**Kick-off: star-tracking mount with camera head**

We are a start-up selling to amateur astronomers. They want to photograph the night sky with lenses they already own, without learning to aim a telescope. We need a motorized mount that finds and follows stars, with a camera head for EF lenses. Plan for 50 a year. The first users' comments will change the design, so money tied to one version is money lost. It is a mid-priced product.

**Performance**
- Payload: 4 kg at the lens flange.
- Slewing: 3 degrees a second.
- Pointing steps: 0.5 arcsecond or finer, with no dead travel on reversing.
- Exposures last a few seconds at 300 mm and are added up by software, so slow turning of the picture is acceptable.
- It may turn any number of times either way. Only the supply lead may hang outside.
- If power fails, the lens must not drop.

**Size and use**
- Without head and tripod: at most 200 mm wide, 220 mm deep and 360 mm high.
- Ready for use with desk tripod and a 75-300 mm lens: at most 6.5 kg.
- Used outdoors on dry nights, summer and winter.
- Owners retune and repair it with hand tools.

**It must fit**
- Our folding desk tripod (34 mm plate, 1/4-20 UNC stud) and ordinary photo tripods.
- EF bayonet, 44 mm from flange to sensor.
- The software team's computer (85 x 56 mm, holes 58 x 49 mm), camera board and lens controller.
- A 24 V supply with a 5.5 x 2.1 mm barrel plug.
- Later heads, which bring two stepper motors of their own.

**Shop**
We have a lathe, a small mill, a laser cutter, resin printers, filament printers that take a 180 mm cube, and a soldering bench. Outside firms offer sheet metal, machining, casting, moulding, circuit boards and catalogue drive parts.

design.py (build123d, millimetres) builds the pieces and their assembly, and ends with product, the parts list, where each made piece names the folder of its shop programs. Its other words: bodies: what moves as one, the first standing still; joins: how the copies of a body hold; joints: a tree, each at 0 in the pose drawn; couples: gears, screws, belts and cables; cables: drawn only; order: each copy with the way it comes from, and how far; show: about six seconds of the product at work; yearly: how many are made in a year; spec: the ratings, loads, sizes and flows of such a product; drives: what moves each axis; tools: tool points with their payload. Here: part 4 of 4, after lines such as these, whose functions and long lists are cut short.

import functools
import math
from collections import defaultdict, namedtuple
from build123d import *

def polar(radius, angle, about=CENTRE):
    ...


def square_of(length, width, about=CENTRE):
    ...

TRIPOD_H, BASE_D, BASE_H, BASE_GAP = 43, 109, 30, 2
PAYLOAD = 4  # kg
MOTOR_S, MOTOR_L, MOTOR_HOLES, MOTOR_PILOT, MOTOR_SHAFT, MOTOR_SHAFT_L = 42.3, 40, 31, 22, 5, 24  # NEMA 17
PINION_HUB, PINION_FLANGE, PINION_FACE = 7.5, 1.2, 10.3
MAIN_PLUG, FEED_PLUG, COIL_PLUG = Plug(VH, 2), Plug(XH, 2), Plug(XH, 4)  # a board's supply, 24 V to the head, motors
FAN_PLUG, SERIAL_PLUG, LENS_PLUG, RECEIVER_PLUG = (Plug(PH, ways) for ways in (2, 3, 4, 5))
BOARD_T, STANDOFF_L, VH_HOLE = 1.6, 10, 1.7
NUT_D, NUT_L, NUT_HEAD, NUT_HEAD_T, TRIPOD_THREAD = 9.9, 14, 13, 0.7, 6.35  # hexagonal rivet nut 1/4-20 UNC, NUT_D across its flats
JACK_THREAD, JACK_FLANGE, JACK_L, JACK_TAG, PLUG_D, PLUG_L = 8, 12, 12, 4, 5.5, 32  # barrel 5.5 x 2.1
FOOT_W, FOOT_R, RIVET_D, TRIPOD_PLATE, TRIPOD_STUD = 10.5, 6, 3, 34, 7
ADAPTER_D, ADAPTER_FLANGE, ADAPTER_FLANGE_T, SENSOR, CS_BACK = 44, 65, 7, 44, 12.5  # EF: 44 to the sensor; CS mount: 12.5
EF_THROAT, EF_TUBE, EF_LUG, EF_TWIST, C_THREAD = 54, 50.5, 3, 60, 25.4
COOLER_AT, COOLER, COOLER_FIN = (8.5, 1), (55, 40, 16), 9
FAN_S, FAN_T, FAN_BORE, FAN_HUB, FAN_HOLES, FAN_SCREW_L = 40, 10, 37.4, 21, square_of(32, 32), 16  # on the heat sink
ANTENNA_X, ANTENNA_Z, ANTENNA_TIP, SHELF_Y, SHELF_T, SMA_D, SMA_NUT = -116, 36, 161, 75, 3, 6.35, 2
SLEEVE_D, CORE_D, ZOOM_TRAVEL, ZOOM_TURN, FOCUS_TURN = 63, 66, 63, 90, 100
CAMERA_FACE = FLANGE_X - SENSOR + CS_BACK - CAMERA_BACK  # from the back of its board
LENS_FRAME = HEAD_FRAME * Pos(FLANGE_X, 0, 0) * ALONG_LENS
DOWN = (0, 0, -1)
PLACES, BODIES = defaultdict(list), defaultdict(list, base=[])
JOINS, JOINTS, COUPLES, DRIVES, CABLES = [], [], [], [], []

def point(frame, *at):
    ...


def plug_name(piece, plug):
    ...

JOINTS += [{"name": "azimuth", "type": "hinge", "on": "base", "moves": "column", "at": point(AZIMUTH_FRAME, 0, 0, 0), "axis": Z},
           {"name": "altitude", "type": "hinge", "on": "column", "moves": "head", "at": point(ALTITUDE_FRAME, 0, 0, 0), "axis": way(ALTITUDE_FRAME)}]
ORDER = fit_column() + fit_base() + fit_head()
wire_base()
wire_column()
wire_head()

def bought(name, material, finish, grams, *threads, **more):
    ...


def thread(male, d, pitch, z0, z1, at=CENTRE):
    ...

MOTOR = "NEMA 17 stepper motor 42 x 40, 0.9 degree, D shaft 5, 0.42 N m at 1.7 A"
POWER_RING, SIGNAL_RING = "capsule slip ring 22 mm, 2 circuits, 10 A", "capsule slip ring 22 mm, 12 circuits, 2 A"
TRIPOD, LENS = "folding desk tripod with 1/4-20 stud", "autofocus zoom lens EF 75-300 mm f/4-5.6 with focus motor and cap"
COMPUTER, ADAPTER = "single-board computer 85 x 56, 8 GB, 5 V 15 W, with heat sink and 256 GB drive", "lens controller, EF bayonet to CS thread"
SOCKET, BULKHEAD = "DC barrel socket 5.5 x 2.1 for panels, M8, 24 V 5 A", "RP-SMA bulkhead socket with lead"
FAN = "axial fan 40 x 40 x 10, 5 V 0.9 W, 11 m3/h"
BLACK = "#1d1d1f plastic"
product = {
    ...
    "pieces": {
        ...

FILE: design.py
        "Motor caps": bought(MOTOR, "die-cast aluminium", "aluminium", 53, *[thread(False, 3, 0.5, 0, -4.5, hole) for hole in square_of(MOTOR_HOLES, MOTOR_HOLES)]),
        "Motor stator": bought(MOTOR, "laminated steel", "black paint", 165),
        "Motor socket": bought(MOTOR, "pa66", "white plastic", 1),
        "Motor plug": bought("JST PH plug, 6 ways, 2 A", "pa66", "white plastic", 0.4),
        **{plug_name(piece, plug): bought(f"JST {plug.series.name} {piece.lower()}, {plug.ways} ways, {plug.series.amps} A", "pa66", "white plastic", round(0.025 * plug.ways * plug.series.pitch**2, 1))
           for piece in ("Socket", "Plug") for plug in (MAIN_PLUG, FEED_PLUG, COIL_PLUG, FAN_PLUG, SERIAL_PLUG, LENS_PLUG, RECEIVER_PLUG)},
        "Inline plug": bought("DC barrel plug 5.5 x 2.1 for a lead, 24 V 5 A", "PVC", BLACK, 3),
        "Inline socket": bought("DC barrel socket 5.5 x 2.1 for a lead, 24 V 5 A", "PVC", BLACK, 3),
        "Motor rotor": bought(MOTOR, "stainless steel 303", "ground steel", 61),
        "Motor pulley": bought("timing pulley HTD 3M, 20 teeth, 9 mm belt, bore 5", "aluminium 6061", "aluminium", 10.6,
                               *[{"male": False, "d": 3, "pitch": 0.5, "from": [*polar(MOTOR_SHAFT / 2, turn), PINION_HUB / 2], "to": [*polar(7, turn), PINION_HUB / 2]} for turn in (0, 90)]),
        "Power slip ring case": bought(POWER_RING, "ABS", BLACK, 22),
        "Power slip ring rotor": bought(POWER_RING, "ABS", "brass", 10),
        "Signal slip ring case": bought(SIGNAL_RING, "ABS", BLACK, 26),
        "Signal slip ring rotor": bought(SIGNAL_RING, "ABS", "brass", 12),
        "Cable tie": bought("cable tie 2.5 x 100, nylon, 80 N", "pa66", "natural white nylon", 0.3, flexible=True),

        "Rivet nut": bought("blind rivet nut 1/4-20 UNC, hexagonal body, flat head, steel", "zinc steel", "zinc steel", 4, thread(False, TRIPOD_THREAD, 1.27, -NUT_L, NUT_HEAD_T)),
        "Washer": bought("flat washer 7/16 SAE, 11.9 x 23.4 x 1.6, steel", "zinc steel", "zinc steel", 4),
        "Power socket": bought(SOCKET, "brass, nickel-plated", "nickel", 4, thread(True, JACK_THREAD, 0.75, 0, -JACK_L)),
        "Power socket nut": bought(SOCKET, "brass, nickel-plated", "nickel", 0.7, thread(False, JACK_THREAD, 0.75, 0, 2)),
        "Power plug": bought("DC barrel plug 5.5 x 2.1 on a 2 m lead, with a latching stop button 1 m from the plug, 24 V 5 A", "PVC", BLACK, 6),  # the plug's mass only
        "Tripod hub": bought(TRIPOD, "aluminium 6061", "black paint", 58, thread(True, TRIPOD_THREAD, 1.27, TRIPOD_H, TRIPOD_H + TRIPOD_STUD)),
        "Tripod leg": bought(TRIPOD, "aluminium 6061", "black paint", 61),
        "Tripod foot": bought(TRIPOD, "rubber", "#e0262c rubber", 3),
        "Foot rivet": bought(TRIPOD, "stainless steel 304", "stainless steel", 1),
        "Leg bolt": bought(TRIPOD, "stainless steel 304", "stainless steel", 3.5),
        "Computer": bought(COMPUTER, "FR4", "green plastic", 30),
        "Computer ports": bought(COMPUTER, "steel", "nickel", 16),
        "Computer header": bought(COMPUTER, "brass", BLACK, 3),
        "Pin socket": bought("pin socket 2 x 20, pitch 2.54, 8.5 high, 3 A a contact", "PBT-GF30", BLACK, 4),
        "Tilt sensor": bought("accelerometer, three axes, I2C, 3.3 V, 5 x 3 x 1", "FR4", BLACK, 0.03),
        "Computer cooler": bought(COMPUTER, "aluminium 6063", "aluminium", 55,
                                  *[thread(False, 3, 0.5, BOARD_T + COOLER[2], BOARD_T + COOLER[2] - COOLER_FIN + 1, (COOLER_AT[0] + x, COOLER_AT[1] + y)) for x, y in FAN_HOLES]),
        "Computer drive": bought(COMPUTER, "FR4", "blue plastic", 6),
        "Fan frame": bought(FAN, "PBT-GF30", BLACK, 9.9),
        "Fan rotor": bought(FAN, "PBT-GF30", BLACK, 6.8),
        "Converter": bought("step-down converter module 24 V to 5 V 5 A, potted", "aluminium 6063", "aluminium", 32),
        "Receiver": bought("satellite receiver module with patch antenna, 3.3 V", "FR4", "blue plastic", 12),
        "Camera": bought("camera board 38 x 38, 12.3 megapixel, CS mount", "aluminium 6061", "black paint", 30, thread(False, C_THREAD, 0.794, CAMERA_FACE, CAMERA_FACE - 5)),
        "Lens controller": bought(ADAPTER, "aluminium 6061", "black paint", 78, thread(True, C_THREAD, 0.794, CS_BACK - SENSOR, CS_BACK - SENSOR - 4)),
        "Lens release": bought(ADAPTER, "stainless steel 304", "chrome", 2),
        "Antenna socket": bought(BULKHEAD, "brass", "gold", 4, thread(True, SMA_D, 0.706, 0, 8)),
        "Antenna nut": bought(BULKHEAD, "brass", "gold", 0.4, thread(False, SMA_D, 0.706, 0, SMA_NUT)),
        "Antenna": bought("rod antenna 2.4 and 5 GHz, RP-SMA", "TPE", "#38383b plastic", 7, thread(False, SMA_D, 0.706, SMA_NUT + 1, 8)),
        "Lens mount": bought(LENS, "brass", "chrome", 35),
        "Lens body": bought(LENS, "PC", BLACK, 140),
        "Zoom ring": bought(LENS, "PC", BLACK, 40),
        "Zoom grip": bought(LENS, "rubber", "black rubber", 12),
        "Lens trim": bought(LENS, "aluminium 6061", "chrome", 1),
        "Rear glass": bought(LENS, "glass", "clear", 40),
        "Focus ring": bought(LENS, "PC", BLACK, 48),
        "Lens barrel": bought(LENS, "PC", BLACK, 80),
        "Front glass": bought(LENS, "glass", "clear", 80),
        "Lens cap": bought(LENS, "PC", BLACK, 11),
    },
    "bodies": BODIES,
    "joins": JOINS,
    "joints": JOINTS,
    "couples": COUPLES,
    "drives": DRIVES,
    "tools": [{"on": "Lens controller-1", "at": point(LENS_FRAME, 0, 0, 0), "payload_kg": PAYLOAD}],
    # Rails
    #   24 V, 2 A: outside supply of 4 A > latching stop button in its lead (5 A) > base socket > power slip ring (10 A) > controller J1 > fuse F1 (2 A slow, 1.4 A drawn) > four drivers, regulator, J2
    #   24 V, 1 A: controller J2 > signal slip ring (2 A a circuit) > converter in the head
    #   5 V, 1 A: regulator on the controller > microcontroller and Wi-Fi modules, hand controller; 3.3 V from the Wi-Fi module > the drivers' logic
    #   5 V, 3.5 A: converter (5 A) > breakout J2 (10 A) > computer (3 A); 3.3 V from the computer > receiver, camera, tilt sensor
    #   5 V, 0.5 A: breakout J2 > resettable fuse F1 (0.75 A) > J3 lens controller, J6 fan
    # Motors and sensors
    #   azimuth and altitude steppers, 1 A a phase: drivers A3 and A4 (TMC2209, 1.4 A, 32 microsteps) > J4 and J5 > four wires each
    #   focuser and rotator lines, for other heads: drivers A5 and A6 > J6 and J7 > signal slip ring > two parked plugs
    #   focus motor in the lens: bayonet contacts < lens controller < breakout J3 (I2C)
    #   camera: ribbon to the computer; receiver: breakout J5; antenna: coaxial lead; head to controller: breakout J4 > signal slip ring > J3, 9600 baud
    #   fan: breakout J6, always on; it draws through the rear panel's duct, blows into the heat sink, and the air leaves by the front panel
    #   tilt sensor: on the breakout board (I2C); the computer passes the angle on to the controller, which stops long lenses at level
    #   There are no brakes or encoders. The stop button cuts the 24 V line, and the supply plug is the disconnect.
    "cables": CABLES,
    "order": ORDER,
    "show": [{"move": {"azimuth": -50, "altitude": -25}, "seconds": 2}, {"move": {"zoom ring": -ZOOM_TURN, "zoom": -ZOOM_TRAVEL, "focus": 60}, "seconds": 1},
             {"move": {"azimuth": 140, "altitude": 15}, "seconds": 2.5}, {"move": {"zoom ring": 0, "zoom": 0, "focus": 0}, "seconds": 1}],
    "spec": {"grams": 5600,
             "volts": 24, "watts": 32, "mates": [["Rivet nut-1", "1/4-20"]],
             "loads": [{"on": "Lens controller-1", "newtons": 9.81 * PAYLOAD, "way": DOWN, "at": point(LENS_FRAME, 0, 0, 0)}]},
}
